We sell aircraft to operators who patrol power lines, map land and deliver small loads, often far from a runway. They need an electric VTOL fixed-wing drone: it rises on rotors, then flies on its wing.

1. Volume is 150 a year. It is a mid-priced professional product, so cost matters, but less than reliability.
2. It carries 7 kg. Take-off mass is 25 kg at most, payload included, to stay in its legal class.
3. It cruises at 20 to 25 m/s, for 90 minutes with full payload.
4. At full mass it withstands a limit load of 3.8 g in wing-borne flight.
5. Ready to fly, it fits within 3.3 m of span, 2.3 m of length and 0.85 m of height, with the propellers at any angle.
6. Two people put it together and take it apart without tools. Every piece fits a 2.1 m load bay. Left and right can't be exchanged.
7. Existing payloads have M4 fixings on a 30 mm grid. Some look straight down through a 40 mm opening. Up to 2.5 litres travel inside; bulkier loads, up to 250 mm high, hang below.
8. It survives a touchdown at 1.2 m/s with the rotors still carrying its weight, also when one side lands first.
9. It runs on a 12-cell lithium pack of 43.2 V nominal, which our chargers take. The pack is changed in the field.
10. It works in rain and strong sun.
11. A person beside the aircraft can stop all motors, whatever the autopilot does. One broken wire in this stop mustn't trip it in flight.
12. The maker is a small airframe workshop that forms sheet and plastic, machines and prints. It has no room or staff for composite laminating.

**Design reasoning**

**What 25 kg asks of rotors, wing and pack**

Hover needs 25 × 9.81 / 4 = 61 N from each of four rotors. A 596 mm disc has 0.279 m², so ideal power is 61^1.5 / √(2 × 1.225 × 0.279) ≈ 580 W. If half the electrical power ends up there, each motor draws 27 A at 43.2 V.

The wing has 0.87 m², counted through the pod. At 23 m/s and full mass its lift coefficient is 245 / (0.5 × 1.225 × 23² × 0.87) = 0.87. At 20 m/s it would be 1.15, close to the stall, so a loaded aircraft cruises at about 23 m/s.

**Two kinds of flight, one airframe**

| Choice | Taken | Alternative, and why it loses |
|---|---|---|
| Lift and thrust | Four fixed rotors and a pusher | Tilting the lift rotors: their 8 inch pitch advances 0.203 × 6,500 / 60 = 22 m/s at top speed, so they give hardly any thrust at 23 m/s |
| Tail | Inverted V on the rotor booms | A tail carried by the pod: its boom would cross the 456 mm pusher disc |
| Wing skin | 0.35 mm aluminium | Formed polycarbonate: over 1,376 mm and 40 K it grows 2.5 mm more than the aluminium spar caps |
| Main joiner | Tube 25 × 2 | Tube 20 × 1.5: 669 MPa at 3.8 g, beyond yield |

The price of fixed rotors is 2.2 kg of motors, propellers and controllers that do nothing in cruise.

The booms stand 1,240 mm apart. The front discs clear the wing's leading edge by about 148 mm, the rear discs clear its trailing edge by about 100 mm, and the pusher disc clears the rear lift discs by more than 90 mm. The same 30 × 1 tubes run aft to the tail, whose two panels tie their ends together.

**Torque at each axis**

- *Lift rotors.* With a figure of merit of 0.65, hover takes 890 W at 4,500 rpm, or 1.9 N·m. The direct-drive motor is rated at 2.4 and peaks at 4.4. At 6,500 rpm thrust is about 61 × (6,500/4,500)² = 130 N, which leaves a factor of two for control. Two 6800 bearings carry each shaft. The rotors lean 6° outward, so their side force adds to the propellers' reaction in yaw.
- *Pusher.* At an assumed lift-to-drag ratio of 12, drag is 20 N. With 70% propeller efficiency that is 670 W, or 1.1 N·m at 6,000 rpm, against 1.9 rated.
- *Ailerons.* At 30 m/s and full deflection I estimate 0.6 N·m. The servo's 2.2 N·m on a 19 mm arm, through a 27.3 mm horn, gives 3.2 at its peak.
- *Ruddervators.* I estimate 0.3 N·m; the 1.1 N·m servo gives about 1.3.

**Getting 3.8 g through a wing that comes off**

Each removable wing carries about 422 N at 3.8 g. It acts 679 mm outside the pod's bearer, which gives 287 N·m. The boom with its lift units, about 1.8 kg at 534 mm, takes off 36 N·m. The joiner's section modulus is 770 mm³, so it sees 251 N·m / 770 mm³ = 326 MPa, well under the roughly 480 MPa yield of 7075-T6. An aircraft must also survive 1.5 times its limit load: 489 MPa, against the tube's strength of about 540. That is why its wall is 2 mm: with 1.5 mm it would see 614 MPa there, and break.

Below the main sleeve only 4 mm of plywood is left in the root rib. A printed box therefore bonds the sleeve to spar web, caps, skins and the two inner ribs. A 10 mm rear pin sets incidence.

The upper skin would buckle between ribs alone. Foam webs beside the spar leave panels up to 24 mm wide where the skin carries most. Flat, these buckle at 3.62 × 70,000 × (0.35/24)² = 54 MPa, against an estimated 43 at limit load.

With a front rotor at 130 N, the boom bends over 502 mm to its saddle: 65 N·m / 639 mm³ = 102 MPa, well within the roughly 275 MPa yield of 6061-T6. The saddles' locating holes and the plug's lead entries are in the tube's sides, where this bending gives the least stress. The controllers' lead holes are on top, but only 115 mm from the rotor: 130 × 115 / 639 = 23 MPa, and even six times that at a hole's edge would not reach yield.

**Legs that spring before they bend**

Each landing bow is one 45 × 4 mm strip of 7075. A leg yields at 480 × 120 / 181 = 318 N, after an estimated 45 mm of spring. Four legs store 4 × ½ × 318 × 0.045 = 29 J; a touchdown at 1.2 m/s brings 18 J. Two legs store only 14 J.

**A payload under the centre of lift**

The payload tray closes the belly. It carries the M4 grid and a 44 mm opening with a clear pane. A lip holds its front edge and two thumb screws its rear. The pack lies forward under the front canopy and can slide 50 mm aft, which moves the balance point by 4.55 × 50 / 25 = 9 mm.

**Making it without laminating**

| Pieces | Material | Process, and what it asks of the shape |
|---|---|---|
| Pod shells, canopies, tail skins | Polycarbonate | Vacuum-formed and routed; shells split at the centre line, with draft |
| Wing skins | 5052-H32 | Stretch-formed; single curves, tight only at the nose |
| Frames, ribs, floor, webs | Birch plywood | Laser-cut flat and slotted together; sealed or painted |
| Skin stiffeners | Rigid PVC foam | Routed |
| Firewall, avionics tray, horns | Phenolic laminate | Laser-cut flat |
| Fairings, sleeve boxes, tail feet, canopy hinges | PA12 | Powder-printed; no tool to repay at 150 a year |
| Booms, sleeves | 6061-T6 | Sawn tube; booms drilled in a jig, sleeves reamed |
| Joiner, spar caps, bows | 7075-T6 | Sawn; laser-cut; laser-cut, rolled and bent |
| Saddles, hard points, motor mounts | 6061-T6 | Milled; mounts and saddles are constant profiles |

Motors, controllers, propellers, servos, pack, avionics and connectors are bought.

**Current, signals and the stop button**

The 12S5P pack holds 43.2 × 25 = 1,080 Wh. Two fused outputs feed one power board. Each lift motor has its own 12 AWG pair and its own contacts at wing root and boom, good for 45 A. Boom leads run inside the tube. Each boom's plug stands inboard, so left and right can't be exchanged. Every servo has its own regulator.

The stop button opens two loops. The board shorts all throttle signals only when both are open, so one broken core in the button's lead is harmless in flight. The lead runs through the right wing to its tip. Its six cores, the servos' six and the throttles' two need at least 14 signal contacts at the wing root, so the connectors have 16; 12 would be too few. There is no contactor; pulling the main plugs removes the supply.

**Putting it together**

In the shop, joiners, bearers and floor are squared up as a chassis before the shells close round it. Each wing is built up in its lower skin. Motors are screwed to their mounts before these go on the booms, because the tube covers the screws.

In the field, the wings slide on, the booms hang from them and the tail plugs in from behind. Eight thumb screws hold all this. The avionics tray slides out forward under the front canopy, once the pack is out. Both canopies open onto the same antenna, so only one can stay open at a time.

**Check against the brief**

1. Volume: the processes suit 150 a year. Price: not costed; parts and hours have to be priced before release. Reliability: not shown; motors, connectors and hinges need endurance runs.
2. Mass: missed by 0.25 kg on paper, and to be weighed. The budget is 18 kg without payload; my estimate with leads, adhesive and paint is 18.25 kg. This, and at least 0.25 kg that the wider bows of point 8 add, must come out of the airframe: 0.5 kg in all. Pod shells and canopies 0.2 mm thinner give only 0.54 m² × 0.2 mm × 1,200 kg/m³ = 0.13 kg; where the rest can come from is to be worked out. Until then any excess comes off the payload.
3. Speed: to be tested; at full mass the low end is near the stall, whose speed is to be worked out first; too little margin at 20 m/s calls for more wing area. Endurance: missed. At 18 A the pack lasts about 83 minutes before hover and reserve, and roughly an hour after them. Aluminium and plastic leave no mass for a larger pack. Ninety minutes, with the same 7 Ah for hover and reserve, take 34 Ah: 12S7P, 1.8 kg heavier. Would the buyer rather have an hour with 7 kg, or 90 minutes with about 5?
4. 3.8 g: the joiner holds by calculation; the whole wing and the loaded payload tray are to be tested.
5. Size: met, at 3.00 m span of 3.3 allowed, 2.05 m length of 2.3 with a blade forward, and 0.76 m height of 0.85.
6. Transport: met; a boom with its propeller turned lengthwise is 1.85 m, for a bay of 2.1 m. Left and right: met; a swapped boom's plug misses its socket, and a swapped wing lies upside down, with its boom seats on top. Handling by two people: to be tested.
7. Payload: met, with 2.9 litres inside for the 2.5 asked. The tray is 311 mm above ground, about 275 with the bows sprung at 1.2 m/s, which leaves 25 mm under a 250 mm load.
8. Touchdown: four feet to be tested, with energy in hand; one side first is missed: two legs' 14 J allow √(2 × 14 / 25) = 1.06 m/s, and I estimate that their mounts take only 0.9. Harder landings damage the mounts, which are bonded in, before they bend the bows. The bows must be 45 × 18/14 = 58 mm wide, with no margin but the roll that sets in and spares two legs part of the 18 J, and the mounts must take 1.2/0.9 × √(58/45) = 1.5 times their present load, to be proved by drop tests. How the mounts get there is to be worked out first, since wider bows alone are stiffer and load them more.
9. Pack: met, at 12 × 3.6 = 43.2 V; one canopy knob, two straps and two plugs free it by hand. Which plug the buyer's chargers have is to be asked.
10. Rain and sun: to be tested. Canopy laps, a gutter and belly drains are there for water, also for what the two forward-facing air scoops let in; hot tail skins are the point to watch: over 692 mm and 40 K they grow about 1.3 mm more than their aluminium spar. Whether they buckle or shear their bonds must be worked out before release.
11. Stop: to be tested. The circuit does what is asked, and the button is in the right wing tip, 1,500 − 628 − 296 = 576 mm outside the lift discs. On the pod's side, between the front and rear discs, a hand would have to reach in there while the rotors turn.
12. No laminating: met; phenolic sheet, circuit board and carbon propellers are bought.

The lifting eye lies behind the estimated balance point, so the aircraft hangs nose down from it.

**Next**

1. Work out points 2 and 8 and bring them into the model below, which still lacks them; its release waits for both, and for the prices of point 1, the stall speed of point 3 and the tail skins of point 10.
2. Get the buyer's answers to points 3 and 9; the pack, its plugs, its room in the pod and the balance wait for them.

design.py (build123d, millimetres) builds the pieces and their assembly, and ends with product, the parts list, where each made piece names the folder of its shop programs. Its other words: bodies: what moves as one, the first standing still; joins: how the copies of a body hold; joints: a tree, each at 0 in the pose drawn; stops: copies that meet at the end of a range; loops: pins that close a linkage; cables: drawn only; order: each copy with the way it comes from, and how far; show: about six seconds of the product at work; yearly: how many are made in a year; spec: the ratings, loads, sizes and flows of such a product; drives: what moves each axis; tools: tool points with their payload; balances: it walks, flies, swims or balances. Part 1 of 5:

FILE: design.py
import functools
import math
from bisect import bisect
from dataclasses import dataclass

from build123d import *


# Electric VTOL aircraft. x runs along the left wing, y aft from the nose, z up from the floor.

GLUE, BUTT_GLUE = 0.1, 0.15  # bond lines: on a face, and between the edges of two formed halves
SEAM = 0.6  # gap round a hatch
CLEAR = {2: 2.2, 3: 3.4, 4: 4.5, 5: 5.5}  # clearance holes
PITCH = {2: 0.4, 3: 0.5, 4: 0.7, 5: 0.8, 6: 1, 8: 1.25, 12: 1}
INSERT_L = {3: 5, 4: 6, 6: 8}
TAPPING_D, TAPPING_L, TAPPING_LONG, TAPPING_PILOT, TAPPING_CLEAR = 2.2, 6.5, 9.5, 1.7, 2.4
TEE_NUT, BOW_NUT = (15, 1.2, 6.5, 5.5), (15, 1.1, 5.3, 6.9)  # M5 and M4: diameter and height of the flange, then of the barrel

# Pod: y, half width, back, belly, upper and lower corner radius
POD_ROWS = [
    (0, 3, 343, 337, 2, 2), (4, 9, 348, 333, 6, 6), (12, 19, 356, 328, 11, 11), (30, 37, 373, 319, 17, 18),
    (70, 64, 406, 311, 20, 24), (130, 85, 435, 307, 18, 25), (200, 97, 454, 306, 15, 24), (300, 104, 466, 306, 14, 22),
    (390, 105, 469, 306, 14, 22), (450, 105, 469, 306, 14, 22), (550, 105, 466, 306, 14, 22), (634, 105, 460, 306, 14, 22),
    (700, 105, 449, 306, 14, 22), (825, 98, 423, 306, 14, 22), (880, 88, 411, 309, 14, 24), (950, 57, 398, 316, 24, 28),
    (984, 40, 393, 319, 31, 31), (996, 38, 392, 320, 32, 32),
]
POD_STATIONS = [8, 12, 17, 23, 30, 38, 48, 60, 75, 92, 112, 135, 160, *range(190, 821, 30), 845, 868, 888, 906, 922, 937, 950, 962, 972, 981, 989, 996]
POD_WALL, POD_END, NOSE_JOINT, BELLY_Z = 1.2, 992, 24, 306
POD_DRAFT, POD_LEAN = 1.2, 1.5  # the back falls and the belly rises from the seam, and the sides lean in
CANOPY_START, CANOPY_RISE = (12, 355), 11  # the front canopy's rim, and its angle
CANOPY_KNEE_Y, CANOPY_SHOULDER_Z, CANOPY_END, CANOPY_KNEE_R, CANOPY_SHOULDER_R = 370, 458, 419, 60, 12
HATCH_Y, HATCH_HALF, HATCH_R = (634, 888), 68, 11  # the rear canopy
NOSE_KNOB_Y, NOSE_POST_Z, NOSE_BUSH_H, NOSE_BUSH_D, NOSE_BUSH_HOLE = 27, 362, 16, 13, 10.3
NOSE_PLUG_END = 42
HATCH_KNOB = (56, 876)
LATCH_CAM, KEEPER_T, KEEPER_PLAY, LATCH_NUT_H = (16, 6, 3), 2.8, 0.6, 2.4  # each canopy knob turns a cam a quarter turn under its keeper
WAVE_WASHER, WAVE_GAP = (8, 3.2), 0.7  # diameter and bore; the cam is screwed up to this working height and locked by its nut
LEDGE_Y, LEDGE_LAP, LEDGE_T = (62, 355), (8, 6), 1.5  # behind the front canopy's seam, up to its arch: lap on the shell and on the canopy
GUTTER_W, GUTTER_GROOVE = 7, (2, 1.5)  # under the rear canopy's seam: half width, half width and depth of its groove
STRIP_W, STRIP_T, STRIP_R = 16, 1, 100
STRIP_Y = {  # strips that back the seam between the shells: their ends, and the bends between them
    "Front belly": (43, 56, 72, 95, 125, 160, 304), "Middle belly": (373, 441), "Rear belly": (828, 850, 875, 905, 945, 984), "Front back": (447, 475, 502), "Rear back": (926, 955, 972, 984),
}
DRAIN_X, DRAIN_Y, DRAIN_D = 14, (250, 400, 755, 840), 4
LEAF_L, LEAF_W, LEAF_T, KNUCKLE_D, KNUCKLE_W, HINGE_LIFT, HINGE_PIN_D = 21, 36, 2.5, 7, 14, 4.5, 3
LEAF_SCREW, FRONT_HINGE_X = (11, 14), 49
CANOPY_OPEN = {"front": 154, "rear": 162.4}  # each falls past centre and lies on the front antenna
ANTENNAS = {"front": (521, 24, 21, 56), "rear": (910, 20, 17, 64)}  # y, diameter at foot and tip, height
EYE_Y, EYE_BOSS_D, EYE_D, EYE_WIRE = 597, 15, 15, 3
EYE_LUG_W, EYE_LUG_WALL, NUT_ROOM = 12, 3, 10
SCOOP_AT, SCOOP_L, SCOOP_W, SCOOP_H, SCOOP_WALL = (393, 376), 50, 33, 11, 2.4
SCOOP_WINDOW = (36, 24)
PITOT_Z, PITOT_Y, PITOT_D = 326, (6, 56), 4
STATIC_AT, STATIC_PORT, BARB = (90, 348), (9, 0.6, 5, 4), (3, 6)  # a flush port on each side, where the nose's pressure passes through nil; flange and body; hose barb

# Inside the pod
PLY, FLOOR_Z = 4, 322
FRAMES = {1: (106, 58, 364, PLY), 2: (360, 83, 413, 12), 5: (740, 83, 430, PLY), 6: (823, 70, 400, PLY)}  # y, half opening, top of the posts, thickness; 2 carries the front bow
MAIN_FRAME_Y, MAIN_FRAME_WINDOWS = 442, ((85, 417), (64, 456))  # half width and top of its two windows
FLOOR_EDGE = [(20, 76), (56, 102), (56, 114), (75, 124), (75, 446.2), (102, 446.2), (102, 700), (100, 739.8), (60, 739.8), (50, 827)]
FLOOR_WINDOWS = [(220, 166, 52), (392, 56, 48), (795, 38, 32)]  # y, length and width of each pair
BEARER_X, BEARER_T, BEARER_Z, BEARER_WINDOW, BEARER_TENON = 80, 6, 407, (460, 572, 420, 454), (426, 442)
TRAY, TRAY_PLAY, TRAY_SCREW, AVIONICS_FRONT = (152, 170, 2), 0.6, (24, 6), 402  # the avionics tray slides out forward; two screws hold it
TRAY_WINDOWS = [(-62, 62, 14, 42), (-66, -34, 52, 112), (34, 66, 52, 112)]
CRADLE_H, CRADLE_LEDGE, CRADLE_RAIL, CRADLE_BAR = 9.5, 5, 8, 12
BAY_HALF, BAY_Y, BAY_WALL, BAY_LIP, BAY_SCREW = 72, (462, 692), 2, 6, (50, 702)  # the payload goes in through the belly, on its tray
PAYLOAD_TRAY, PAYLOAD_Z, PAYLOAD_GRID, LENS_D = (76, 709, 5), 311, 30, (44, 56)  # half width, rear edge, thickness; opening and pane of the camera's window
PAYLOAD_Y, PAYLOAD_SOCKET, PAYLOAD_SOCKET_AT = sum(BAY_Y) / 2, (24, 16, 12), (-30, 724)
FIREWALL_T, FIREWALL_VENT = 4, (22, 9)  # vents: radius of their circle, diameter
# The pack: two rows of 21700 cells that lie across, each 6 long and 5 high, nested at 22, with fuses and protection behind them
PACK, PACK_BEVEL, PACK_Y, STRAP_Y, STRAP = (150, 160, 100), 18, 194, (165, 245), (25, 1.5)  # it can be strapped down up to 50 further aft, to trim a payload
QS8, QS8_NOSE, QS8_DEEP, QS8_PITCH, QS8_HOLE = (35, 16, 10), (31, 12, 14), 26, 17, 8.2  # the main plugs
BOARD, BOARD_Y, STANDOFF_H = (150, 106, 2.4), 384, 10
BOARD_HOLES = [(70, 48), (-70, 48), (52, -47), (-52, -47), (0, 3)]  # near the plugs
BOARD_PADS = {  # plus and minus of each heavy lead on the left side, which the right side mirrors
    "pack": ((20, -43), (20 + QS8_PITCH, -43)), "front motor": ((50, -31), (62, -31)), "rear motor": ((50, -19), (62, -19)),
}
PUSHER_PADS = ((50, -7), (62, -7))
BOARD_PLUGS = {  # the last two on both sides; the stop button's and the throttles' are each the only one of their kind
    "autopilot": (16, 3), "throttles": (-16, 3), "pusher": (-31, 3), "stop": (-22, 48), "monitor": (18, 48), "payload": (-52, 3), "lift": (68, 3), "servos": (42, 47),
}
CRUISE_ESC, CRUISE_ESC_Y, CRUISE_ESC_LUG = (70, 36, 22), 760, 39
AUTOPILOT, AUTOPILOT_Y, DAMPER_T = (44, 84, 13), 526, 4
RECEIVER, RECEIVER_AT = (22, 42, 10), (36, 545)
RADIO, RADIO_Y = (56, 24, 11), 464
ARMING_D, ARMING_HOLE, ARMING_NUT = 16, 16.2, (2, 5)  # a latching stop button in the right tip, outside the rotors, where the left tip has its compass
ARMING_HEAD, ARMING_CAP_D, ARMING_TRAVEL, ARMING_DEPTH, ARMING_TAB = (18, 1.5), 12, 1.5, 26, (3.5, 4)
AIRSPEED, AIRSPEED_Y, SENSOR_HOLE = (20, 26, 10), 94, (63, 318, 5)  # its lead passes the first two frames

# Landing bows
BOW_Y, BOW_W, BOW_T, BOW_TOP = (332, 795), 45, 4, 303
BOW_FLAT, BOW_R, BOW_SPLAY = 54, 140, 8  # half the flat top, outer radius, legs' angle
FOOT_R, FOOT_L, FOOT_CORNER = 20, 8, 6  # 7075 takes no tighter heel than 5 thicknesses
BOW_SCREW, BACKING_HALF, BACKING_Z, BACKING_RIB = (38, 13), 28, 317, 19
BACKING_POCKET, BOW_NUT_SEAT_D = (54, 48, 6), 15.6  # length, width and depth below the nuts' seats

# Wing
SPAN, ROOT_X, WING_Z = 3000, 120, 420
TIP_X = SPAN / 2
WING_SKIN, NOSE_TUBE = 0.35, (10, 0.5)  # both skins lap onto a tube in the leading edge
NOSE_R = NOSE_TUBE[0] / 2 + GLUE + WING_SKIN
WING_TOP = ((0, 3.5, NOSE_R), (7.6, 7.7, 60), (13.6, 9.5, 120), (22, 10.9, 210), (35.6, 11.6, 400), (52, 10.8, 360), (66.4, 8.6, 300))  # corners in per cent of the chord, and their radii
WING_BOTTOM = ((0, 3.5, NOSE_R), (8.4, 0.7, 65), (16.4, 0, 240))
FAIRING_ROWS = [(119.7, 0), (115, 0.5), (110, 2), (105, 5), (100, 8), (94, 9), (86, 9)]  # x, and how far it flares
MAIN_JOINER, REAR_JOINER = (600, 438, 25), (705, 431, 10)  # y, z and diameter
JOINER_HALF, JOINER_WALL, JOINER_TIP, REAR_JOINER_END, REAR_JOINER_TAPER = 402, 2, (20, 15, 10), 146, (8, 6)  # tip: length, diameter at its end, plug; taper: length, diameter at its end
SLEEVE_PLAY, SLEEVE_WALL, MAIN_SLEEVE_END, REAR_SLEEVE_END = 0.15, 0.85, 404, 140  # reamed; hard anodising takes 0.05 of the play on each side
BOX_WALL, BOX_FLANGE, BOX_COLLARS, BOX_BAYS = 2, 1, (12, 2.5), 5  # the box that ties the main sleeve to the spar; collars at its ends and between them
LATCH_AT, LATCH_BOSS_D, LATCH_SPACER = (722, 428.7), 12, 22  # y, z at the root; the spacer brings the knob out under the rear canopy
PLUG_AT, PLUG_BODY, PLUG_NOSE, SOCKET_DEEP = (656, 434), (16, 60, 9.5), (11, 56, 8), 22  # blind-mate connectors
PLUG_EAR, PLUG_BUSH, PLUG_FLOAT, PLUG_GAP = (35.5, 10, 2.5), (4.4, 8, 3, 1), 0.8, 0.5  # ear: place, width, thickness; bush: barrel, flange and their heights
POWER_CONTACTS, CONTACT_D, SIGNAL_CONTACTS = (-22.5, -11.5, 11.5, 22.5), 4.5, (2.2, 4, 4)  # a pair for each lift motor, sized and spaced as in an XT90; pitch, rows and columns
CRIMP_SLEEVE, BOOM_SOCKET_DEEP, SIDE_ENTRY = (7, 5), 20, (15, 10)  # round each power contact's crimp; at the boom they leave the socket's side: height and length
LEAD_SLOTS = ((20, 9), (8, 9))  # in the root rib, for each pair and for the signals
LEAD_HOLES = ((679, 438.5, 6), (632, 444, 4.5))  # y, z and diameter in the boom ribs, for the servo, and for the compass or the stop button
CAP_T, CAP_W, WEB_T = 0.8, (20, 8), 3  # spar caps at root and tip
TIP_RIB_T, TIP_RECESS, TIP_RIM, TIP_EDGE_R, TIP_SCREW_Y = 2, 2, 2, 0.8, (568, 688)
SKIN_END = TIP_X - TIP_RECESS - TIP_RIB_T - GLUE  # the tip ribs cover the skins' ends
TRAIL_HEAD, TRAIL_TONGUE, TRAIL_BLUNT = 2, 6, 1.5  # a strip rounds the trailing edge: its head, its tongue between the skins, and the section's depth at its edge
COMPASS, COMPASS_Y = (28, 14, 9), 632  # in the left tip, 0.9 m from the nearest heavy lead
RIBS = {  # inner face, thickness, the bays that have a window
    1: (120, 6, (0, 1)), 2: (394, 6, (0, 1, 3, 4)), 3: (605.9, 6, (0,)), 4: (628.1, 6, (0,)),
    5: (721, 3, (0, 1, 3, 4)), 6: (980, 3, (0, 1, 3, 4)), 7: (1240, 3, (0, 1, 3, 4)), 8: (1490, 6, ()),
}
STIFFENERS = {  # foam webs that keep the skins from buckling, 20 apart where the upper one carries most: y at root and tip, inner and outer end
    1: ((474, 545), 135, RIBS[8][0]), 2: ((505, 564), 135, RIBS[8][0]), 3: ((619, 619), 135, 1440), 4: ((654, 654), 220, RIBS[8][0]), 5: ((690, 690), 135, RIBS[5][0]),
    6: ((728, 728), 135, RIBS[5][0]), 7: ((532, 584), 135, RIBS[3][0]), 8: ((595, 611), 405, RIBS[6][0]), 9: ((638, 638), 240, RIBS[3][0]), 10: ((532, 584), 635, RIBS[6][0]),
}
STIFFENER_BRIDGE, SOCKET_BAY, SERVO_BAY = 5, (552, RIBS[3][0], 441), (724, 782, 439)  # what is left over a rib; from, to and top of the bays that they bridge
STIFFENER_BAYS = {3: (SOCKET_BAY, SERVO_BAY), 4: (SOCKET_BAY, SERVO_BAY), 5: ((RIBS[3][0], RIBS[4][0] + RIBS[4][1], 438.5),), 9: (SOCKET_BAY,)}
HARD_POINTS = {"front": (544, 452, 456, 50), "rear": (702, 436, 444, 38)}  # y, top of the block, seat of the thumb screw, its stud
HARD_BLOCK, HARD_BOSS_D, BOSS_HOLE_D, HARD_PILOT = (16, 24), 13, 14.4, (9, 2)
SEAL_D, SEAL_H = 17, 1.2  # sealant round each boss keeps rain out of the wing

# Booms and lift units
BOOM_X, BOOM_Z, BOOM_D, BOOM_WALL, BOOM_Y = 620, 396, 30, 1, (4, 1586)
BOOM_CAP_H = 10
ROTOR_Y, CANT = (30, 1175), 6  # the rotors lean outward, for yaw
ROTOR_ANGLES = (47, 132, 131, 50)  # front left, rear left, front right, rear right
SADDLE_L, SADDLE_D, SADDLE_W, SADDLE_PAD = 24, 36, 20, 19
PYLON_START, BOOM_PLUG_Y = 478, 645
WIRE_HOLE_D, LOCATING_HOLE_D = 12, 3.2
BOOM_PLUG_X, SIDE_HOLE_D, SIDE_HOLE_Y = -42, 14, 17  # the plug stands inboard, which keys the booms; its leads enter where the tube's bending stress is nil
HOUSING, HOUSING_FLOOR, HOUSING_WALL = [(-5, 28), (-19, 28), (-26, 44), (-64, 44)], -9, 1.5
MOUNT_SCREW_Z, CAP_SCREW = -4.5, (8.5, 10)  # y, and degrees below the boom's side
MOUNT_W, MOUNT_H, MOUNT_L, MOUNT_CHAMFER, CLAMP_GAP = 42, 20, 48, 3, 1
CLAMP_L, CLAMP_LUG, CLAMP_PAD, CLAMP_SCREW, CLAMP_FILLET = 36, 13, 19, (18, 12), 5.5
MOTOR_PCD, MOTOR_SCREW_SEAT, MOTOR_SCREW_BORE = 32, 16.5, 8
ESC_Y, ESC_W, ESC_TOP, ESC_WIRE_Y = (38, 126), 36, 38, 115
BAND_Y, BAND_W, BAND_T, BAND_SCREW_Z, BAND_TOP = (33, 102), 7, 1, 16, 21
HUB, HUB_FOOT, HUB_SCREW, BLADE_Z = (64, 21, 20), (40, 4), (8, 14), 13
LIFT_BLADE = [  # radius, leading and trailing edge, pitch angle, thickness, rise
    (24, -8, 8, 0, 7, 0), (42, -11, 12, 14, 7, 0), (66, -15, 21, 23, 6, 0), (95, -19, 31, 21, 5, 1), (125, -20, 34, 18, 4.5, 2),
    (160, -19, 31, 15, 4, 3), (200, -16, 22, 12, 3, 5), (240, -12, 13, 10, 2.5, 7), (275, -7, 10, 9, 2, 9), (298, -2, 11, 8, 1.2, 10),
]
CRUISE_BLADE = [(12, -8, 8, 20, 9, 0), (35, -10, 11, 38, 8, 0), (65, -14, 16, 36, 6, 0), (105, -17, 19, 25, 4.5, 0), (150, -15, 17, 18, 3.5, 0), (195, -10, 12, 14, 2.5, 0), (218, -5, 9, 12.5, 1.6, 0), (228, 0, 6, 12, 1, 0)]
PUSHER_Z, PUSHER_ANGLE, PUSHER_HUB, PUSHER_NOSE, PUSHER_STUD = 356, 32, (34, 18), (30, 28), (8, 33)

# Tail
TAIL_ANGLE, TAIL_END = 30, 1780
TAIL_L = BOOM_X / math.cos(math.radians(TAIL_ANGLE))
APEX_Z = BOOM_Z + BOOM_X * math.tan(math.radians(TAIL_ANGLE))
TAIL_TOP = ((0, 0), (0.6, 1.1), (3, 2.3), (9, 3.6), (19, 4.4), (30, 4.6), (40, 4.45), (50, 3.9))
TAIL_SKIN_X = (6, 698)
TAIL_SPAR, TAIL_SPAR_X, TAIL_RIBS, FOOT_TONGUE_X = (1660, 8, 1), (10, 702), {1: 255, 2: 425}, 596  # y, tube and wall; from and to
FOOT_ROWS = [(1690, 15, 15), (1710, 15, 14), (1735, 15, 11), (1760, 14.5, 6), (1780, 14, 1.2)]  # y, half width and half thickness
COLLAR_D, COLLAR_L, COLLAR_SEAT, COLLAR_SPOT_D, COLLAR_SCREW_Y = 36, 36, 16.5, 14, 1560
SPIGOT_D, SPIGOT_L, SPIGOT_TAIL_D, SPIGOT_TAIL_L, SPIGOT_BORE, SPIGOT_NOSE, GX_HOLE = 27.7, 46, 20, 36, 16, 2.5, 12.2
FOOT_WALL = 2.5
TAIL_NOSE = (1.6, 4.5, 10)  # corners of the strip that both skins lap onto, behind the leading edge
TAIL_STIFFENERS, TAIL_STIFFENER_T = {1: 1650, 2: 1673, 3: 1697}, 4  # y of the foam webs that leave 20 of skin free at most

# Hinges and linkages of the control surfaces
FLAP_HINGE_W, FLAP_LEAF, FLAP_KNUCKLE_R, FLAP_GAP = 16, (13, 0.8), 1.3, 0.6
HORN_T, BALL_W, BALL_D, LINK_L, COVER_T, SERVO_FRAME_T = 2, 5, 4.8, 17, 1.2, 6
TRAIL_LAP = 0.4  # an upper tail skin ends on the lower one, so far ahead of its edge


@dataclass(frozen=True)
class Knob:
    thread: int
    base_d: float
    base_h: float
    wide: float
    thick: float
    high: float
    stud_in: float


THUMB_KNOB, CANOPY_KNOB, KNOB_NECK = Knob(5, 13, 6, 20, 7, 18, 6), Knob(3, 9, 4, 13, 5, 12, 4.5), 0.5


@dataclass(frozen=True)
class Motor:
    bell_d: float
    bell_top: float  # of the magnet ring
    high: float
    base_d: float
    stator_d: float
    stack: float


LIFT_MOTOR, CRUISE_MOTOR = Motor(70, 32, 40, 56, 62, 18), Motor(74, 50, 56, 66, 65, 35)
MOTOR_BASE_T, MOTOR_TUBE_D, MOTOR_BEARING, MOTOR_SLOTS, MOTOR_POLES = 5, 24, (10, 19, 5), 24, 28  # bearings 6800


@functools.cache
def aerofoil(table):
    """Points and directions along the curved part of one side of a section of unit chord."""
    points = [Vector(u / 100, h / 100) for u, h in table]
    curve = Edge.make_spline(points, [Vector(0, math.copysign(1, points[1].Y - points[0].Y)), (Vector(1, 0) - points[-1]).normalized()], scale=False)
    return [(curve.position_at((k / 120) ** 1.8), curve.tangent_at((k / 120) ** 1.8)) for k in range(121)]


@dataclass(frozen=True)
class Panel:
    """A straight tapered lifting surface: x along it, y aft, z out of its upper side. way is 1 for the upper side and -1 for the lower."""

    x: tuple
    lead: tuple
    trail: tuple
    base: float
    top: tuple
    bottom: tuple
    skin: float
    blunt: float  # the trailing edge's depth
    rib_tail: float  # a rib's depth at its rear end

    def between(self, pair, x):
        return pair[0] + (pair[1] - pair[0]) * (x - self.x[0]) / (self.x[1] - self.x[0])

    def table(self, way):
        return self.top if way > 0 else self.bottom

    def slope(self, way):
        u, h = self.table(way)[-1]
        return -h / (100 - u)

    def chord(self, x):
        """To where both sides would meet, a little behind the blunt trailing edge."""
        return self.between(self.trail, x) - self.between(self.lead, x) + self.blunt / (self.slope(-1) - self.slope(1))

    def skin_end(self, x, way):
        return self.between(self.trail, x) - TRAIL_LAP * (way > 0)

    def height(self, x, y, way, inset=0.0):
        chord, samples = self.chord(x), aerofoil(self.table(way))
        u = (y - self.between(self.lead, x)) / chord
        k = bisect([p.X for p, _ in samples], u)
        a, b = (samples[k - 1][0], samples[k][0]) if k < len(samples) else (samples[-1][0], Vector(1, 0))
        slope = (b.Y - a.Y) / (b.X - a.X)
        return self.base + chord * (a.Y + slope * (u - a.X)) - way * inset * math.hypot(1, slope)

    def thins_to(self, x, thick, inset):
        """The y at which the room inside is that thick."""
        y = self.between(self.trail, x)
        return y - (thick - self.height(x, y, 1, inset) + self.height(x, y, -1, inset)) / (self.slope(-1) - self.slope(1))

    def side(self, x, way, inset, end):
        """Points (y, z) of one side from the nose to y = end."""
        chord, lead = self.chord(x), self.between(self.lead, x)
        curve = [(lead + chord * p.X + way * inset * t.Y, self.base + chord * p.Y - way * inset * t.X) for p, t in aerofoil(self.table(way))[::5]]
        return [*curve, (end, self.height(x, end, way, inset))]

    @staticmethod
    def edges(points):
        return [Edge.make_spline(points[:-1], parameters=list(range(len(points) - 1))), Edge.make_line(*points[-2:])]

    def outline(self, x, inset, end, place=None):
        """The whole section, closed at y = end."""
        place = place or (lambda y, z: Vector(x, y, z))
        upper, lower = ([place(*p) for p in self.side(x, way, inset, end)] for way in (1, -1))
        return Wire([*self.edges(upper), Edge.make_line(upper[-1], lower[-1]), *self.edges(lower)])

    def solid(self, x0, x1, inset=0.0, thick=0.0):
        ends = [self.thins_to(x, thick, inset) if thick else self.between(self.trail, x) for x in (x0, x1)]
        return Solid.make_loft([self.outline(x, inset, end) for x, end in zip((x0, x1), ends)], True)

    def skin_side(self, x, way, inset):
        return self.side(x, way, inset, self.between(self.trail, x))

    def layer(self, x0, x1, way, outer, inner):
        """One side's shell between two insets."""
        sections = []
        for x in (x0, x1):
            a, b = ([Vector(x, *p) for p in self.skin_side(x, way, inset)] for inset in (outer, inner))
            sections.append(Wire([*self.edges(a), Edge.make_line(a[-1], b[-1]), *self.edges(b), Edge.make_line(b[0], a[0])]))
        return Solid.make_loft(sections, True)

    def on(self, x, y, way, inset):
        """A place on one side, its z pointing out of the skin."""
        rise = self.height(x, y + 0.5, way) - self.height(x, y - 0.5, way)
        return Plane((x, y, self.height(x, y, way, inset)), x_dir=(1, 0, 0), z_dir=(0, -way * rise, way)).location

    @property
    def parting(self):
        """The plane through leading and trailing edge, where the skins meet."""
        nose, tip = (Vector(x, self.between(self.lead, x), self.base + self.chord(x) * self.top[0][1] / 100) for x in self.x)
        tail = Vector(self.x[0], self.trail[0], self.height(self.x[0], self.trail[0], -1, self.skin))
        up = (tip - nose).cross(tail - nose).normalized()
        return Plane(nose, x_dir=Vector(1, 0, 0) - up * up.X, z_dir=up).location


@dataclass(frozen=True)
class SheetPanel(Panel):
    """Its skins are stretch-formed sheet: flats between round corners, each of one radius from root to tip"""

    def slope(self, way):
        u, h, _ = self.table(way)[-1]
        return -h / (100 - u)

    def angles(self, way):
        """Of each flat, from the nose aft."""
        rows = [*self.table(way), (100, 0)]
        return [math.atan2(b[1] - a[1], b[0] - a[0]) for a, b in zip(rows, rows[1:])]

    @property
    def nose(self):
        """The centre of the nose, from where the two foremost flats would meet."""
        upper, lower = self.angles(1)[0], self.angles(-1)[0]
        return Vector(math.cos((upper + lower) / 2), math.sin((upper + lower) / 2)) * self.top[0][2] / math.sin((upper - lower) / 2)

    def chord(self, x):
        return super().chord(x) + self.nose.X - self.top[0][2]

    def corner(self, x, row):
        return Vector(self.between(self.lead, x) + self.top[0][2] - self.nose.X + self.chord(x) * row[0] / 100, self.base + self.chord(x) * row[1] / 100)

    def arcs(self, x, way, short=0.0):
        """Centre (y, z), radius, and the angles of the skin at both ends of each corner; the nose stops short by that angle."""
        rows, angles = self.table(way), self.angles(way)
        arcs = [(self.corner(x, rows[0]) + self.nose, rows[0][2], way * (math.pi / 2 - short), angles[0])]
        for row, a, b in zip(rows[1:], angles, angles[1:]):
            arcs.append((self.corner(x, row) - skin_normal((a + b) / 2, way) * row[2] / math.cos((a - b) / 2), row[2], a, b))
        return arcs

    def height(self, x, y, way, inset=0.0):
        for centre, radius, a, b in self.arcs(x, way):
            start, end = (centre + skin_normal(angle, way) * (radius - inset) for angle in (a, b))
            if y < start.X:
                return start.Y + (y - start.X) * math.tan(a)
            if y < end.X:
                return centre.Y + way * math.sqrt((radius - inset) ** 2 - (y - centre.X) ** 2)
        return end.Y + (y - end.X) * math.tan(b)

    def side(self, x, way, inset, end, gap=0.0):
        """With a gap, it starts that far from the skins' butt joint, whose plane falls aft with the leading edge."""
        fall = self.corner(self.x[1], self.top[0]) - self.corner(self.x[0], self.top[0])
        short = (gap + way * inset * fall.Y / fall.X) / (NOSE_R - inset) if gap else 0
        points = [centre + skin_normal(angle, way) * (radius - inset) for centre, radius, a, b in self.arcs(x, way, short) for angle in (a, (a + b) / 2, b)]
        return [*((p.X, p.Y) for p in points), (end, self.height(x, end, way, inset))]

    def skin_end(self, x, way):
        return self.between(self.trail, x) - TRAIL_HEAD - GLUE

    def skin_side(self, x, way, inset):
        return self.side(x, way, inset, self.skin_end(x, way), BUTT_GLUE / 2)

    @staticmethod
    def edges(points):
        return [edge for k in range(0, len(points) - 1, 3) for edge in (Edge.make_three_point_arc(*points[k:k + 3]), Edge.make_line(*points[k + 2:k + 4]))]

    @property
    def parting(self):
        return Pos(self.x[0], self.lead[0], self.base)


def skin_normal(angle, way):
    return Vector(-math.sin(angle), math.cos(angle)) * way


@dataclass(frozen=True)
class Flap:
    """A control surface with its servo, in its panel's coordinates."""

    panel: Panel
    hinge_y: float
    cut: tuple  # the cut-out in the panel
    x: tuple
    throw: float
    gap: tuple  # the lower skins' edges before and behind the hinge line
    hinges: tuple
    horn_x: float
    servo: tuple  # length, thickness and height of the case, output's distance from its front end
    output: tuple  # y and z of the servo's shaft, length of its arm
    window: tuple  # the hatch, from the horn and the output: x0, x1, y0, y1
    bay: tuple  # the opening behind it
    screws: tuple  # the hatch's screws: two x, two y

    def hinge(self, x):
        """A place on the hinge line: x along it, z square to the upper skin."""
        panel, drop = self.panel, self.panel.skin + GLUE + FLAP_KNUCKLE_R
        a, b = (Vector(v, self.hinge_y, panel.height(v, self.hinge_y, 1, drop)) for v in (x, x + 1))
        return Plane(a, x_dir=b - a, z_dir=(b - a).cross(Vector(0, 1, panel.slope(1)))).location

    @property
    def frame(self):
        """On the hinge line at the horn, with y aft."""
        line = Plane(self.hinge(self.horn_x))
        return Plane(line.origin, x_dir=line.x_dir, z_dir=line.x_dir.cross(Vector(0, 1, 0))).location

    @property
    def shaft(self):
        return self.frame * Pos(0, self.output[0] - self.hinge_y, self.output[1] - self.frame.position.Z)

    @property
    def pins(self):
        """The linkage's joints: on the servo's arm, and on the horn."""
        arm = self.shaft * Pos(0, 0, -self.output[2])
        return arm, arm * Pos(0, self.hinge_y - self.output[0], 0)

    @property
    def lugs(self):
        length, _, high, nose = self.servo
        return [self.shaft * Pos(5 + high / 2, y, 0) for y in (-nose - 3, length - nose + 3)]

    @property
    def cover_screws(self):
        return [self.panel.on(self.horn_x + x, self.output[0] + y, -1, self.panel.skin + GLUE - COVER_T) for x in self.screws[0] for y in self.screws[1]]

    def box(self, sizes, grow=0.0):
        x0, x1, y0, y1 = sizes
        return self.horn_x + x0 - grow, self.horn_x + x1 + grow, self.output[0] + y0 - grow, self.output[0] + y1 + grow

    def skin_edge(self, way):
        """Where the panel's skin ends ahead of the surface."""
        slope = -self.panel.slope(1)
        return self.hinge_y - FLAP_GAP + FLAP_KNUCKLE_R * slope if way > 0 else self.hinge_y - self.gap[0]


WING = SheetPanel((ROOT_X, TIP_X), (447, 527), (789, 757), WING_Z, WING_TOP, WING_BOTTOM, WING_SKIN, TRAIL_BLUNT, 3.2)
TAIL = Panel((0, TAIL_L), (1638, 1615), (TAIL_END, TAIL_END), 0, TAIL_TOP, tuple((u, -h) for u, h in TAIL_TOP), 0.8, 1.6, 2.5)
AILERON = Flap(WING, 704, (724, TIP_X + 20), (732, SKIN_END), 20, (4, 3.5), (770, 1010, 1215, 1460), 732.5,
               (36, 15, 30, 9), (645, 429.5, 19), (-5, 42, -26, 44), (-2, 38, -17, 35), ((8, 36), (-21.5, 39.5)))
RUDDERVATOR = Flap(TAIL, 1724, (84, 626), (85, 619), 25, (2.5, 2.5), (130, 350, 570), 616.5,
                   (30, 10, 30, 7), (1681, 0, 14), (-18, 51, -16, 33), (-9, 41, -14, 30), ((-14, 46), (-10, 26)))
AILERON_RIB_X, RUDDERVATOR_RIBS = 1110, (85, 260, 440)
CUTOUT_R = 2.5  # inner corners of the skins


# ---------------------------------------------------------------- shared outlines

LOW = (Align.CENTER, Align.CENTER, Align.MIN)
HIGH = (Align.CENTER, Align.CENTER, Align.MAX)


def tan(degrees):
    return math.tan(math.radians(degrees))


def corners(x, y):
    return [(a * x, b * y) for a in (1, -1) for b in (1, -1)]


def symmetric(half):
    return [*half, *((-x, y) for x, y in reversed(half) if x)]


def smooth(rows, at):
    """A table's values at a place, on curves that pass through its rows and never overshoot them."""
    k = min(max(bisect([r[0] for r in rows], at) - 1, 0), len(rows) - 2)
    step = rows[k + 1][0] - rows[k][0]
    t, values = (at - rows[k][0]) / step, []
    for i in range(1, len(rows[0])):
        p, q, r = ((rows[j + 1][i] - rows[j][i]) / (rows[j + 1][0] - rows[j][0]) for j in (max(k - 1, 0), k, min(k + 1, len(rows) - 2)))
        a, b = (2 * u * v / (u + v) if u * v > 0 else 0 for u, v in ((p, q), (q, r)))
        values.append((1 + 2 * t) * (1 - t) ** 2 * rows[k][i] + t * t * (3 - 2 * t) * rows[k + 1][i] + step * t * (1 - t) * (a * (1 - t) - b * t))
    return values


def pod_row(y, inset=0.0):
    """Half width, back, belly and corner radii at y, inset square to the skin."""
    wide, back, belly, upper, lower = smooth(POD_ROWS, y)
    side, top, bottom = (inset * math.hypot(1, b - a) for a, b in zip(smooth(POD_ROWS, y - 0.5)[:3], smooth(POD_ROWS, y + 0.5)))
    return wide - side, back - top, belly + bottom, upper - (side + top) / 2, lower - (side + bottom) / 2


def pod_points(y, inset=0.0, past=0.0):
    """The left half of a section as (x, z): back's seam, three points on each corner, belly's seam."""
    wide, back, belly, upper, lower = pod_row(y, inset)
    lean, draft, waist = math.radians(POD_LEAN), math.radians(POD_DRAFT), smooth(POD_ROWS, y)[2] + smooth(POD_ROWS, y)[4]

    def corner(z, radius, angle):
        p, q = z * math.sin(angle) - radius, wide * math.cos(lean) + waist * math.sin(lean) - radius
        x, z = (q * math.sin(angle) - p * math.sin(lean)) / math.sin(angle - lean), (p * math.cos(lean) - q * math.cos(angle)) / math.sin(angle - lean)
        return [(x + radius * math.cos(a), z + radius * math.sin(a)) for a in (angle, (angle + lean) / 2, lean)]

    fall = past * math.tan(draft)
    return [(-past, back + fall), *corner(back, upper, math.pi / 2 - draft), *corner(belly, lower, draft - math.pi / 2)[::-1], (-past, belly - fall)]


def pod_edges(p):
    return [Edge.make_line(*p[:2]), Edge.make_three_point_arc(*p[1:4]), Edge.make_line(*p[3:5]), Edge.make_three_point_arc(*p[4:7]), Edge.make_line(*p[6:])]


def pod_side(y, inset=0.0, past=0.0, way=1):
    return [Vector(way * x, y, z) for x, z in pod_points(y, inset, past)]


@functools.cache
def pod_body(inset=0.0, stations=tuple(POD_STATIONS)):
    return Solid.make_loft([Wire(pod_edges(pod_side(y, inset)) + pod_edges(pod_side(y, inset, way=-1)[::-1])) for y in stations])


def pod_face(y0, y1):
    """The largest flat outline, in x and z, that fits inside the shell from y0 to y1."""
    points = min((pod_points(y, POD_WALL + GLUE) for y in (y0, y1)), key=lambda p: p[4][0] + p[0][1] - p[-1][1])
    return Face(Wire(pod_edges([Vector(*p) for p in points]) + pod_edges([Vector(-x, z) for x, z in points[::-1]])))


def deck_z(x, y, inset=0.0):
    return pod_row(y, inset)[1] - abs(x) * tan(POD_DRAFT)


def belly_z(x, y, inset=0.0):
    return pod_row(y, inset)[2] + abs(x) * tan(POD_DRAFT)


def deck_at(x, y, inset=0.0):
    """A place on the pod's back, its z square to the skin."""
    up = Vector(math.copysign(tan(POD_DRAFT), x) if x else 0, deck_z(x, y - 0.5) - deck_z(x, y + 0.5), 1).normalized()
    return Plane((x, y, deck_z(x, y)), x_dir=Vector(0, 1, 0).cross(up), z_dir=up).location * Pos(0, 0, -inset)


def deck_layer(y0, y1, half, outer, inner):
    """A layer that follows the pod's back between two insets."""
    count = max(3, round((y1 - y0) / 15))
    places = [y0 + (y1 - y0) * k / count for k in range(count + 1)]
    return Solid.make_loft([Wire.make_polygon([(x, y, deck_z(x, y, inset)) for inset, xs in ((outer, (-half, 0, half)), (inner, (half, 0, -half))) for x in xs]) for y in places])


def pod_hood(outer, inner, stations):
    """The back and both sides of the pod, between two insets."""
    sections = []
    for y in stations:
        (a, b), (c, d) = ((pod_side(y, inset), pod_side(y, inset, way=-1)) for inset in (outer, inner))
        sections.append(Wire([*pod_edges(a)[:3], Edge.make_line(a[4], c[4]), *pod_edges(c)[:3], *pod_edges(d)[:3], Edge.make_line(d[4], b[4]), *pod_edges(b)[:3]]))
    return Solid.make_loft(sections)


def flank_at(y, z):
    """A place on the pod's left side, its z pointing out and its y aft."""
    wide, _, belly, _, lower = pod_row(y)
    return Pos(wide - (z - belly - lower) * tan(POD_LEAN), y, z) * Rot(0, 90 - POD_LEAN, 0)


def static_frame():
    """The left static port's seat, square to the tapering nose."""
    y, z = STATIC_AT
    return flank_at(y, z) * Rot(math.degrees(math.atan(pod_row(y + 0.5)[0] - pod_row(y - 0.5)[0])), 0, 0)


def rim_z(y):
    return CANOPY_START[1] + (y - CANOPY_START[0]) * tan(CANOPY_RISE)


def canopy_side_view(shrink=0.0):
    """All that lies above and ahead of the front canopy's seam, in y and z."""
    with BuildSketch(mode=Mode.PRIVATE) as view:
        Polygon((-20, rim_z(-20)), (CANOPY_KNEE_Y, rim_z(CANOPY_KNEE_Y)), (CANOPY_END, CANOPY_SHOULDER_Z), (CANOPY_END, 500), (-20, 500), align=None)
        fillet(view.vertices().sort_by(Axis.Y)[1], CANOPY_KNEE_R)
        fillet(view.vertices().group_by(Axis.X)[-1].sort_by(Axis.Y)[0], CANOPY_SHOULDER_R)
        if shrink:
            offset(amount=-shrink)
    return view.sketch


def oblong(x0, x1, y0, y1, radius):
    """A rounded rectangle between its four edges."""
    face = Face(Wire.make_polygon([(x0, y0), (x1, y0), (x1, y1), (x0, y1)]))
    return face.fillet_2d(radius, face.vertices())


def window(a, ra, b, rb):
    """Two circles and their tangents."""
    a, b = Vector(*a), Vector(*b)
    along, spread = (b - a).normalized(), math.degrees(math.acos((ra - rb) / (b - a).length))
    left, right = along.rotate(Axis.Z, spread), along.rotate(Axis.Z, -spread)
    return Face(Wire([Edge.make_three_point_arc(a + left * ra, a - along * ra, a + right * ra), Edge.make_line(a + right * ra, b + right * rb),
                      Edge.make_three_point_arc(b + right * rb, b + along * rb, b + left * rb), Edge.make_line(b + left * rb, a + left * ra)]))


def make_plate(outline, thick):
    """A flat piece, symmetric about z = 0, so that it serves on both sides."""
    with BuildPart() as plate:
        extrude(outline, amount=thick / 2, both=True)
    return plate.part


def make_tube(d, wall, length):
    with BuildPart() as tube:
        with BuildSketch():
            Circle(d / 2)
            Circle(d / 2 - wall, mode=Mode.SUBTRACT)
        extrude(amount=length)
    return tube.part


def make_mirrored(piece):
    with BuildPart() as other:
        add(piece)
        mirror(about=Plane.YZ, mode=Mode.REPLACE)
    return other.part


# ---------------------------------------------------------------- pod

CANOPY_FRAME = Pos(0, CANOPY_START[0], CANOPY_START[1] + SEAM / math.cos(math.radians(CANOPY_RISE))) * Rot(CANOPY_RISE, 0, 0)
HATCH_FRAME = deck_at(0, sum(HATCH_Y) / 2)
HINGE_AXES = {name: Vector(0, y, deck_z(x, y) + HINGE_LIFT) for name, x, y in (("front", FRONT_HINGE_X, CANOPY_END), ("rear", 0, HATCH_Y[0]))}


def leaf_screws(x, y, way):
    """The screws of the leaf ahead of (-1) or behind (1) a hinge at x, y."""
    return [deck_at(x + across * LEAF_SCREW[0], y + way * LEAF_SCREW[1]) for across in (1, -1)]


DECK_SCREWS = [*leaf_screws(FRONT_HINGE_X, CANOPY_END, 1), *leaf_screws(-FRONT_HINGE_X, CANOPY_END, 1), *leaf_screws(0, HATCH_Y[0], -1)]
CANOPY_SCREWS = [*leaf_screws(FRONT_HINGE_X, CANOPY_END, -1), *leaf_screws(-FRONT_HINGE_X, CANOPY_END, -1)]
HATCH_SCREWS = leaf_screws(0, HATCH_Y[0], 1)
HATCH_KNOBS = [deck_at(way * HATCH_KNOB[0], HATCH_KNOB[1]) for way in (1, -1)]
BOW_SCREWS = [(x, at + y) for at in BOW_Y for x, y in corners(*BOW_SCREW)]
DECK_BOSSES = [*((y, d) for y, d, _, _ in ANTENNAS.values()), (EYE_Y, EYE_BOSS_D)]
BAY_FRONT, BAY_REAR = BAY_Y[0] - BAY_LIP, PAYLOAD_TRAY[1] + BAY_LIP + 2  # the tray goes up one lip's width aft of its place, then slides forward to its stop
BELLY_OPENING = (PAYLOAD_TRAY[0] + 1, BAY_Y[0], BAY_REAR)
BAY_SCREWS = [(way * BAY_SCREW[0], BAY_SCREW[1]) for way in (1, -1)]
CANOPY_STATIONS = tuple(POD_STATIONS[:bisect(POD_STATIONS, CANOPY_END) + 3])


def flank_openings():
    """What is routed out of a shell's side, in y and z: joiners, latch, connector and air inlet"""
    with BuildSketch(mode=Mode.PRIVATE) as openings:
        for y, z, d in (MAIN_JOINER, REAR_JOINER, (*LATCH_AT, LATCH_BOSS_D)):
            with Locations((y, z)):
                Circle(d / 2 + 1)
        with Locations(PLUG_AT):
            RectangleRounded(2 * PLUG_EAR[0] + 9, PLUG_BODY[0] + 3, 3.5)
        with Locations((SCOOP_AT[0] + 4 + SCOOP_WINDOW[0] / 2, SCOOP_AT[1])):
            RectangleRounded(*SCOOP_WINDOW, 4)
    return openings.sketch


@functools.cache
def make_left_pod_shell():
    sections = []
    for y in POD_STATIONS:
        outer, inner = pod_side(y), pod_side(y, POD_WALL)
        sections.append(Wire([*pod_edges(outer), Edge.make_line(outer[-1], inner[-1]), *pod_edges(inner[::-1]), Edge.make_line(inner[0], outer[0])]))
    with BuildPart() as shell:
        add(Solid.make_loft(sections))
        split(bisect_by=Plane.YZ.offset(BUTT_GLUE / 2), keep=Keep.TOP)
        split(bisect_by=Plane.XZ.offset(-NOSE_JOINT), keep=Keep.BOTTOM)
        split(bisect_by=Plane.XZ.offset(-POD_END), keep=Keep.TOP)
        with BuildSketch(Plane.YZ.offset(-5)):
            add(canopy_side_view())
        extrude(amount=120, mode=Mode.SUBTRACT)
        with BuildSketch(Plane.YZ.offset(85)):
            add(flank_openings())
        extrude(amount=30, mode=Mode.SUBTRACT)
        with BuildSketch(Plane.XY.offset(390)):
            add(oblong(-HATCH_HALF, HATCH_HALF, *HATCH_Y, HATCH_R))
            for y, d in DECK_BOSSES:
                with Locations((0, y)):
                    Circle((d + SEAM) / 2)
        extrude(amount=100, mode=Mode.SUBTRACT)
        with Locations(*(place for place in DECK_SCREWS if place.position.X > 0)):
            Cylinder(CLEAR[3] / 2, 8, mode=Mode.SUBTRACT)
        with Locations(*((x, y, BELLY_Z) for x, y in BOW_SCREWS if x > 0)):
            Cylinder(CLEAR[4] / 2, 10, mode=Mode.SUBTRACT)
        with Locations(*((DRAIN_X, y, BELLY_Z) for y in DRAIN_Y)):
            Cylinder(DRAIN_D / 2, 10, mode=Mode.SUBTRACT)
        with Locations(static_frame()):
            Cylinder(STATIC_PORT[2] / 2 + GLUE, 8, mode=Mode.SUBTRACT)
        extrude(oblong(-BELLY_OPENING[0], *BELLY_OPENING, HATCH_R), amount=FLOOR_Z, mode=Mode.SUBTRACT)
    return shell.part


def make_right_pod_shell():
    return make_mirrored(make_left_pod_shell())


def make_front_canopy():
    """Stands on the plane of its rim."""
    with BuildPart() as shell:
        add(pod_hood(0, POD_WALL, CANOPY_STATIONS))
        with BuildSketch(Plane.YZ):
            add(canopy_side_view(SEAM))
        extrude(amount=120, both=True, mode=Mode.INTERSECT)
        with Locations(*CANOPY_SCREWS):
            Cylinder(CLEAR[3] / 2, 8, mode=Mode.SUBTRACT)
        with Locations((0, NOSE_KNOB_Y, NOSE_POST_Z)):
            Cylinder(NOSE_BUSH_HOLE / 2 + GLUE, 2 * NOSE_BUSH_H, mode=Mode.SUBTRACT)
    with BuildPart() as canopy:
        add(shell.part.moved(CANOPY_FRAME.inverse()))
    return canopy.part


@functools.cache
def canopy_lap():
    """Bonded inside the shells: the front canopy laps over it, which locates its edges and sheds rain"""
    with BuildPart() as lap:
        add(pod_hood(POD_WALL + BUTT_GLUE, POD_WALL + BUTT_GLUE + LEDGE_T, CANOPY_STATIONS[3:]))
        with BuildSketch(Plane.YZ):
            add(canopy_side_view(-LEDGE_LAP[0]))
            add(canopy_side_view(LEDGE_LAP[1]), mode=Mode.SUBTRACT)
            split(bisect_by=Plane.YZ.offset(LEDGE_Y[0]))
            split(bisect_by=Plane.XZ.offset(-480), keep=Keep.TOP)
        extrude(amount=120, both=True, mode=Mode.INTERSECT)
    return lap.part


def make_left_canopy_ledge():
    """In the front canopy's frame."""
    with BuildPart() as side:
        add(canopy_lap())
        split(bisect_by=Plane.XZ.offset(2 * GLUE - LEDGE_Y[1]), keep=Keep.TOP)
        split(bisect_by=Plane.YZ)
    with BuildPart() as ledge:
        add(side.part.moved(CANOPY_FRAME.inverse()))
    return ledge.part


def make_right_canopy_ledge():
    return make_mirrored(make_left_canopy_ledge())

def make_canopy_arch():
    """Its tongue backs the shells' seam as far as the main frame."""
    with BuildPart() as arch:
        add(canopy_lap())
        split(bisect_by=Plane.XZ.offset(-LEDGE_Y[1]), keep=Keep.BOTTOM)
        add(deck_layer(CANOPY_END, MAIN_FRAME_Y - GLUE, STRIP_W / 2, POD_WALL + 2 * GLUE, POD_WALL + LEDGE_T))
    return arch.part


def hatch_outline():
    """In the rear canopy's own frame."""
    front, rear = ((HATCH_FRAME.inverse() * Pos(0, y, deck_z(HATCH_HALF / 2, y, POD_WALL / 2))).position.Y for y in HATCH_Y)
    return oblong(SEAM - HATCH_HALF, HATCH_HALF - SEAM, front + SEAM, rear - SEAM, HATCH_R - SEAM)


def make_rear_canopy():
    home = HATCH_FRAME.inverse()
    with BuildPart() as canopy:
        add(deck_layer(HATCH_Y[0] - 10, HATCH_Y[1] + 10, HATCH_HALF + 5, 0, POD_WALL).moved(home))
        extrude(hatch_outline(), amount=20, both=True, mode=Mode.INTERSECT)
        with Locations(*(home * place for place in (*HATCH_SCREWS, *HATCH_KNOBS))):
            Cylinder(CLEAR[3] / 2, 8, mode=Mode.SUBTRACT)
    return canopy.part


def make_hinge_leaf(which, way):
    """The leaf ahead of (-1, with the middle knuckle) or behind (1) its pin."""
    x, axis = FRONT_HINGE_X if which == "front" else 0, HINGE_AXES[which]
    centre, middle = Vector(x, axis.Y, axis.Z), KNUCKLE_W + (0.8 if way > 0 else 0)
    with BuildPart() as leaf:
        add(deck_layer(axis.Y - 30, axis.Y + 30, 80, -LEAF_T, -0.02))
        extrude(oblong(x - LEAF_W / 2, x + LEAF_W / 2, *sorted((axis.Y + way * (KNUCKLE_D / 2 + 0.6), axis.Y + way * LEAF_L)), 2), amount=500, mode=Mode.INTERSECT)
        spans = [(-middle / 2, middle / 2)] if way < 0 else [(-LEAF_W / 2, -middle / 2), (middle / 2, LEAF_W / 2)]
        for start, end in spans:
            with BuildSketch(Plane(centre + Vector(start, 0, 0), x_dir=(0, 1, 0), z_dir=(1, 0, 0))):
                root = deck_z(x, axis.Y + way * 8, -LEAF_T / 2) - axis.Z
                Circle(KNUCKLE_D / 2)
                Polygon(*[(0, -3), (way * 8, root - 0.5), (way * 8, root + 0.5), (0, 2)][::way], align=None)
                Circle(HINGE_PIN_D / 2 + (0.2 if way < 0 else GLUE), mode=Mode.SUBTRACT)
            extrude(amount=end - start)
        with Locations(*leaf_screws(x, axis.Y, way)):
            Cylinder(CLEAR[3] / 2, 12, mode=Mode.SUBTRACT)
    with BuildPart() as centred:
        add(leaf.part.moved(Location(-centre)))
    return centred.part


def keeper_slot():
    """The cam passes it when its knob is a quarter turn open."""
    return Rectangle(LATCH_CAM[1] + 2 * KEEPER_PLAY, LATCH_CAM[0] + 2 * KEEPER_PLAY, mode=Mode.PRIVATE)


def cam_stop():
    """It stops the cam at both ends of its turn."""
    return Pos(LATCH_CAM[1] / 2 + 0.05, LATCH_CAM[1] / 2 + 0.05) * Rectangle(5, 5, align=Align.MIN, mode=Mode.PRIVATE)


def make_nose_block():
    """The nose's tip, with a plug that enters the shells and carries the pitot and the forked keeper of the canopy's cam."""
    sweep, floor = LATCH_CAM[0] / 2 + 1.5, NOSE_POST_Z - KEEPER_T - LATCH_CAM[2] - KEEPER_PLAY
    with BuildPart() as nose:
        add(pod_body(0, (0, 2, 4, 7, 10, 14, 18, NOSE_JOINT - GLUE)))
        add(pod_body(POD_WALL + 2 * GLUE, (NOSE_JOINT - 3, 26, 31, 36, NOSE_PLUG_END)))
        with BuildSketch(Plane.YZ):
            add(canopy_side_view())
        extrude(amount=60, both=True, mode=Mode.SUBTRACT)
        with BuildSketch(Plane.XZ.offset(-NOSE_PLUG_END)):
            with Locations((0, 341)):
                RectangleRounded(50, 21, 9)
        extrude(amount=NOSE_PLUG_END - NOSE_JOINT + 2, mode=Mode.SUBTRACT)
        with Locations((0, NOSE_KNOB_Y, floor)):
            Box(2 * sweep, 4 * sweep, 20, align=LOW, mode=Mode.SUBTRACT)
        with BuildSketch(Plane.XZ.offset(-NOSE_KNOB_Y)):
            with Locations((0, NOSE_POST_Z)):
                Rectangle(2 * sweep + 7, NOSE_POST_Z - floor + 1, align=(Align.CENTER, Align.MAX))
                Rectangle(LATCH_CAM[1] + 2 * KEEPER_PLAY, 2 * KEEPER_T, mode=Mode.SUBTRACT)
            with Locations((0, NOSE_POST_Z - KEEPER_T)):
                Rectangle(2 * sweep, 10, align=(Align.CENTER, Align.MAX), mode=Mode.SUBTRACT)
        extrude(amount=4, both=True)
        with BuildSketch(Plane((0, NOSE_KNOB_Y, floor - 1))):
            add(cam_stop())
        extrude(amount=LATCH_CAM[2] + 1)
        with Locations(Pos(0, 0, PITOT_Z) * Rot(-90, 0, 0)):
            Cylinder(PITOT_D / 2 + GLUE, NOSE_PLUG_END + 1, align=LOW, mode=Mode.SUBTRACT)
    return nose.part


def make_latch_cam():
    with BuildSketch() as outline:
        SlotOverall(*LATCH_CAM[:2])
        Circle(CANOPY_KNOB.thread / 2, mode=Mode.SUBTRACT)
    return make_plate(outline.sketch, LATCH_CAM[2])


def make_wave_washer():
    """The ring that it fills at its working height"""
    d, bore = WAVE_WASHER
    return make_tube(d, (d - bore) / 2, WAVE_GAP)


def make_nose_bush():
    with BuildPart() as bush:
        with Locations((0, 0, NOSE_BUSH_H)):
            Cylinder(NOSE_BUSH_D / 2, NOSE_BUSH_H + 5, align=HIGH)
        add(pod_body(-2 * GLUE, (12, 17, 23, 30, 38)).moved(Pos(0, -NOSE_KNOB_Y, -NOSE_POST_Z)), mode=Mode.SUBTRACT)
        Cylinder(NOSE_BUSH_HOLE / 2, NOSE_BUSH_H, align=LOW)
        Hole(CLEAR[3] / 2)
    return bush.part


def boss_top(y, d):
    return round(deck_z(0, y - d / 2) + 0.5, 1)


def make_antenna_plate():
    """Bonded under the back, along its seam; its bosses carry the front antenna and the lifting eye, and its lug hangs the eye on the main joiner"""
    y, d = ANTENNAS["front"][:2]
    with BuildPart() as plate:
        add(deck_layer(y - 30, EYE_Y + 26, 30, POD_WALL + GLUE, POD_WALL + 4))
        extrude(oblong(-18, 18, y - 18, EYE_Y + 19, 8), amount=500, mode=Mode.INTERSECT)
        with Locations(*leaf_screws(0, HATCH_Y[0], -1)):
            Cylinder(NUT_ROOM / 2, 20, mode=Mode.SUBTRACT)
        with BuildSketch(Plane.YZ), Locations(MAIN_JOINER[:2]):
            radius = MAIN_JOINER[2] / 2 + 2 * GLUE + EYE_LUG_WALL
            Circle(radius)
            Rectangle(2 * radius, deck_z(0, EYE_Y, POD_WALL + 3) - MAIN_JOINER[1], align=(Align.CENTER, Align.MIN))
            Circle(radius - EYE_LUG_WALL, mode=Mode.SUBTRACT)
        extrude(amount=EYE_LUG_W / 2, both=True)
        for at, across, thread in ((y, d, 6), (EYE_Y, EYE_BOSS_D, 4)):
            with Locations((0, at, boss_top(at, across))):
                Cylinder(across / 2, INSERT_L[thread] + 1, align=HIGH)
                Hole((thread + 1) / 2, INSERT_L[thread] + 1.5)
    return plate.part


def hatch_seam(grow):
    return oblong(-HATCH_HALF - grow, HATCH_HALF + grow, HATCH_Y[0] - grow, HATCH_Y[1] + grow, HATCH_R + grow)


def make_latch_bar():
    """Bonded under the back: the rear canopy rests on it all round, its gutter leads rain aft to two spouts, and it carries the keepers and the rear antenna"""
    (y, d), (front, rear), deep, half = ANTENNAS["rear"][:2], HATCH_Y, POD_WALL + KEEPER_T, HATCH_HALF + GUTTER_W
    keeper_front, spout = HATCH_KNOB[1] - LATCH_CAM[0] / 2 - 5, rear - 34
    with BuildPart(mode=Mode.PRIVATE) as groove:
        add(deck_layer(front - 20, spout + 15, half + 5, 0, POD_WALL + GUTTER_GROOVE[1]))
        with BuildSketch():
            add(hatch_seam(GUTTER_GROOVE[0]))
            add(hatch_seam(-GUTTER_GROOVE[0]), mode=Mode.SUBTRACT)
        extrude(amount=500, mode=Mode.INTERSECT)
    with BuildPart() as bar:
        add(deck_layer(front - 15, y + 20, half + 5, POD_WALL + GLUE / 2, deep - 0.1))
        with BuildSketch():
            Polygon(*symmetric([(half, front - GUTTER_W), (half, keeper_front), (HATCH_HALF + 1, rear - 4), (60, rear + 7), (20, rear + 7), (16, y + 15)]), align=None)
            add(oblong(GUTTER_W - HATCH_HALF, HATCH_HALF - GUTTER_W, front + GUTTER_W, keeper_front, 6), mode=Mode.SUBTRACT)
            add(oblong(-42, 42, keeper_front - 20, rear - GUTTER_W, 6), mode=Mode.SUBTRACT)
        extrude(amount=500, mode=Mode.INTERSECT)
        add(groove.part, mode=Mode.SUBTRACT)
        with Locations(*((way * HATCH_HALF, spout + 12, deck_z(HATCH_HALF, spout + 12)) for way in (1, -1))):
            Cylinder(1.5, 20, mode=Mode.SUBTRACT)
        for place in HATCH_KNOBS:
            with Locations(place * Pos(0, 0, -deep)):
                Cylinder(LATCH_CAM[0] / 2 + 1, 1, align=LOW)
            with BuildSketch(Plane(place).offset(1 - deep)):
                add(cam_stop())
            extrude(amount=-LATCH_CAM[2] - 1)
            with BuildSketch(Plane(place)):
                add(keeper_slot())
            extrude(amount=-deep, mode=Mode.SUBTRACT)
        with Locations((0, y, boss_top(y, d))):
            Cylinder(d / 2, INSERT_L[6] + 3, align=HIGH)
            Hole(3.5)
    return bar.part


def strip_line(which):
    """y and z along the middle of a seam strip's thickness."""
    z = belly_z if "belly" in which else deck_z
    return [(y, z(STRIP_W / 2, y, POD_WALL + GLUE + STRIP_T / 2)) for y in STRIP_Y[which]]


def make_seam_strip(which):
    points = strip_line(which)
    with BuildPart() as strip:
        with BuildSketch(Plane.YZ):
            with BuildLine():
                FilletPolyline(*points, radius=STRIP_R) if len(points) > 2 else Line(*points)
            trace(line_width=STRIP_T)
        extrude(amount=STRIP_W / 2, both=True)
    return strip.part


def make_bay_frame():
    """Bonded between belly and floor: the payload tray lies against its ledge, with its front edge in the groove behind the lip"""
    half, rear, top = PAYLOAD_TRAY[0] + TRAY_PLAY, BAY_REAR, PAYLOAD_Z + PAYLOAD_TRAY[2]
    start, end = MAIN_FRAME_Y + PLY + GLUE, FRAMES[5][0] - GLUE
    with BuildPart() as frame:
        extrude(oblong(-half - BAY_WALL, half + BAY_WALL, BAY_FRONT - BAY_WALL, rear + BAY_WALL, HATCH_R + BAY_WALL), amount=FLOOR_Z - GLUE)
        with BuildSketch():
            add(oblong(-half - 7, half + 7, start, rear + 7, HATCH_R))
            add(oblong(-STRIP_W / 2, STRIP_W / 2, rear, end, 1))
        extrude(amount=PAYLOAD_Z - 0.3)
        extrude(oblong(-half, half, BAY_Y[0], rear, HATCH_R), amount=top, mode=Mode.SUBTRACT)
        for z0, z1 in ((PAYLOAD_Z - 0.3, top), (top + BAY_WALL, FLOOR_Z)):
            with BuildSketch(Plane.XY.offset(z0)):
                add(oblong(-half, half, BAY_FRONT, rear, HATCH_R))
            extrude(amount=z1 - z0, mode=Mode.SUBTRACT)
        with BuildSketch(Plane.YZ):  # the lip's lead-in
            Polygon((BAY_Y[0] - 3, PAYLOAD_Z - 0.3), (BAY_Y[0], PAYLOAD_Z - 1.8), (BAY_Y[0] + 1, PAYLOAD_Z), align=None)
        extrude(amount=half - HATCH_R, both=True, mode=Mode.SUBTRACT)
        with BuildSketch(Plane.XY.offset(top)):
            for x, y in BAY_SCREWS:
                add(oblong(x - 7, x + 7, y - 7, rear + 1, 1))
        extrude(amount=FLOOR_Z - GLUE - top)
        extrude(oblong(-BAY_HALF, BAY_HALF, *BAY_Y, HATCH_R), amount=FLOOR_Z, mode=Mode.SUBTRACT)
        with Locations(*((x, y, FLOOR_Z) for x, y in BAY_SCREWS)):
            Hole(TEE_NUT[2] / 2 + 0.25, FLOOR_Z - top)
        with BuildSketch(Plane.XZ):
            add(pod_face(*BAY_Y))
        extrude(amount=-end, mode=Mode.INTERSECT)
    return frame.part
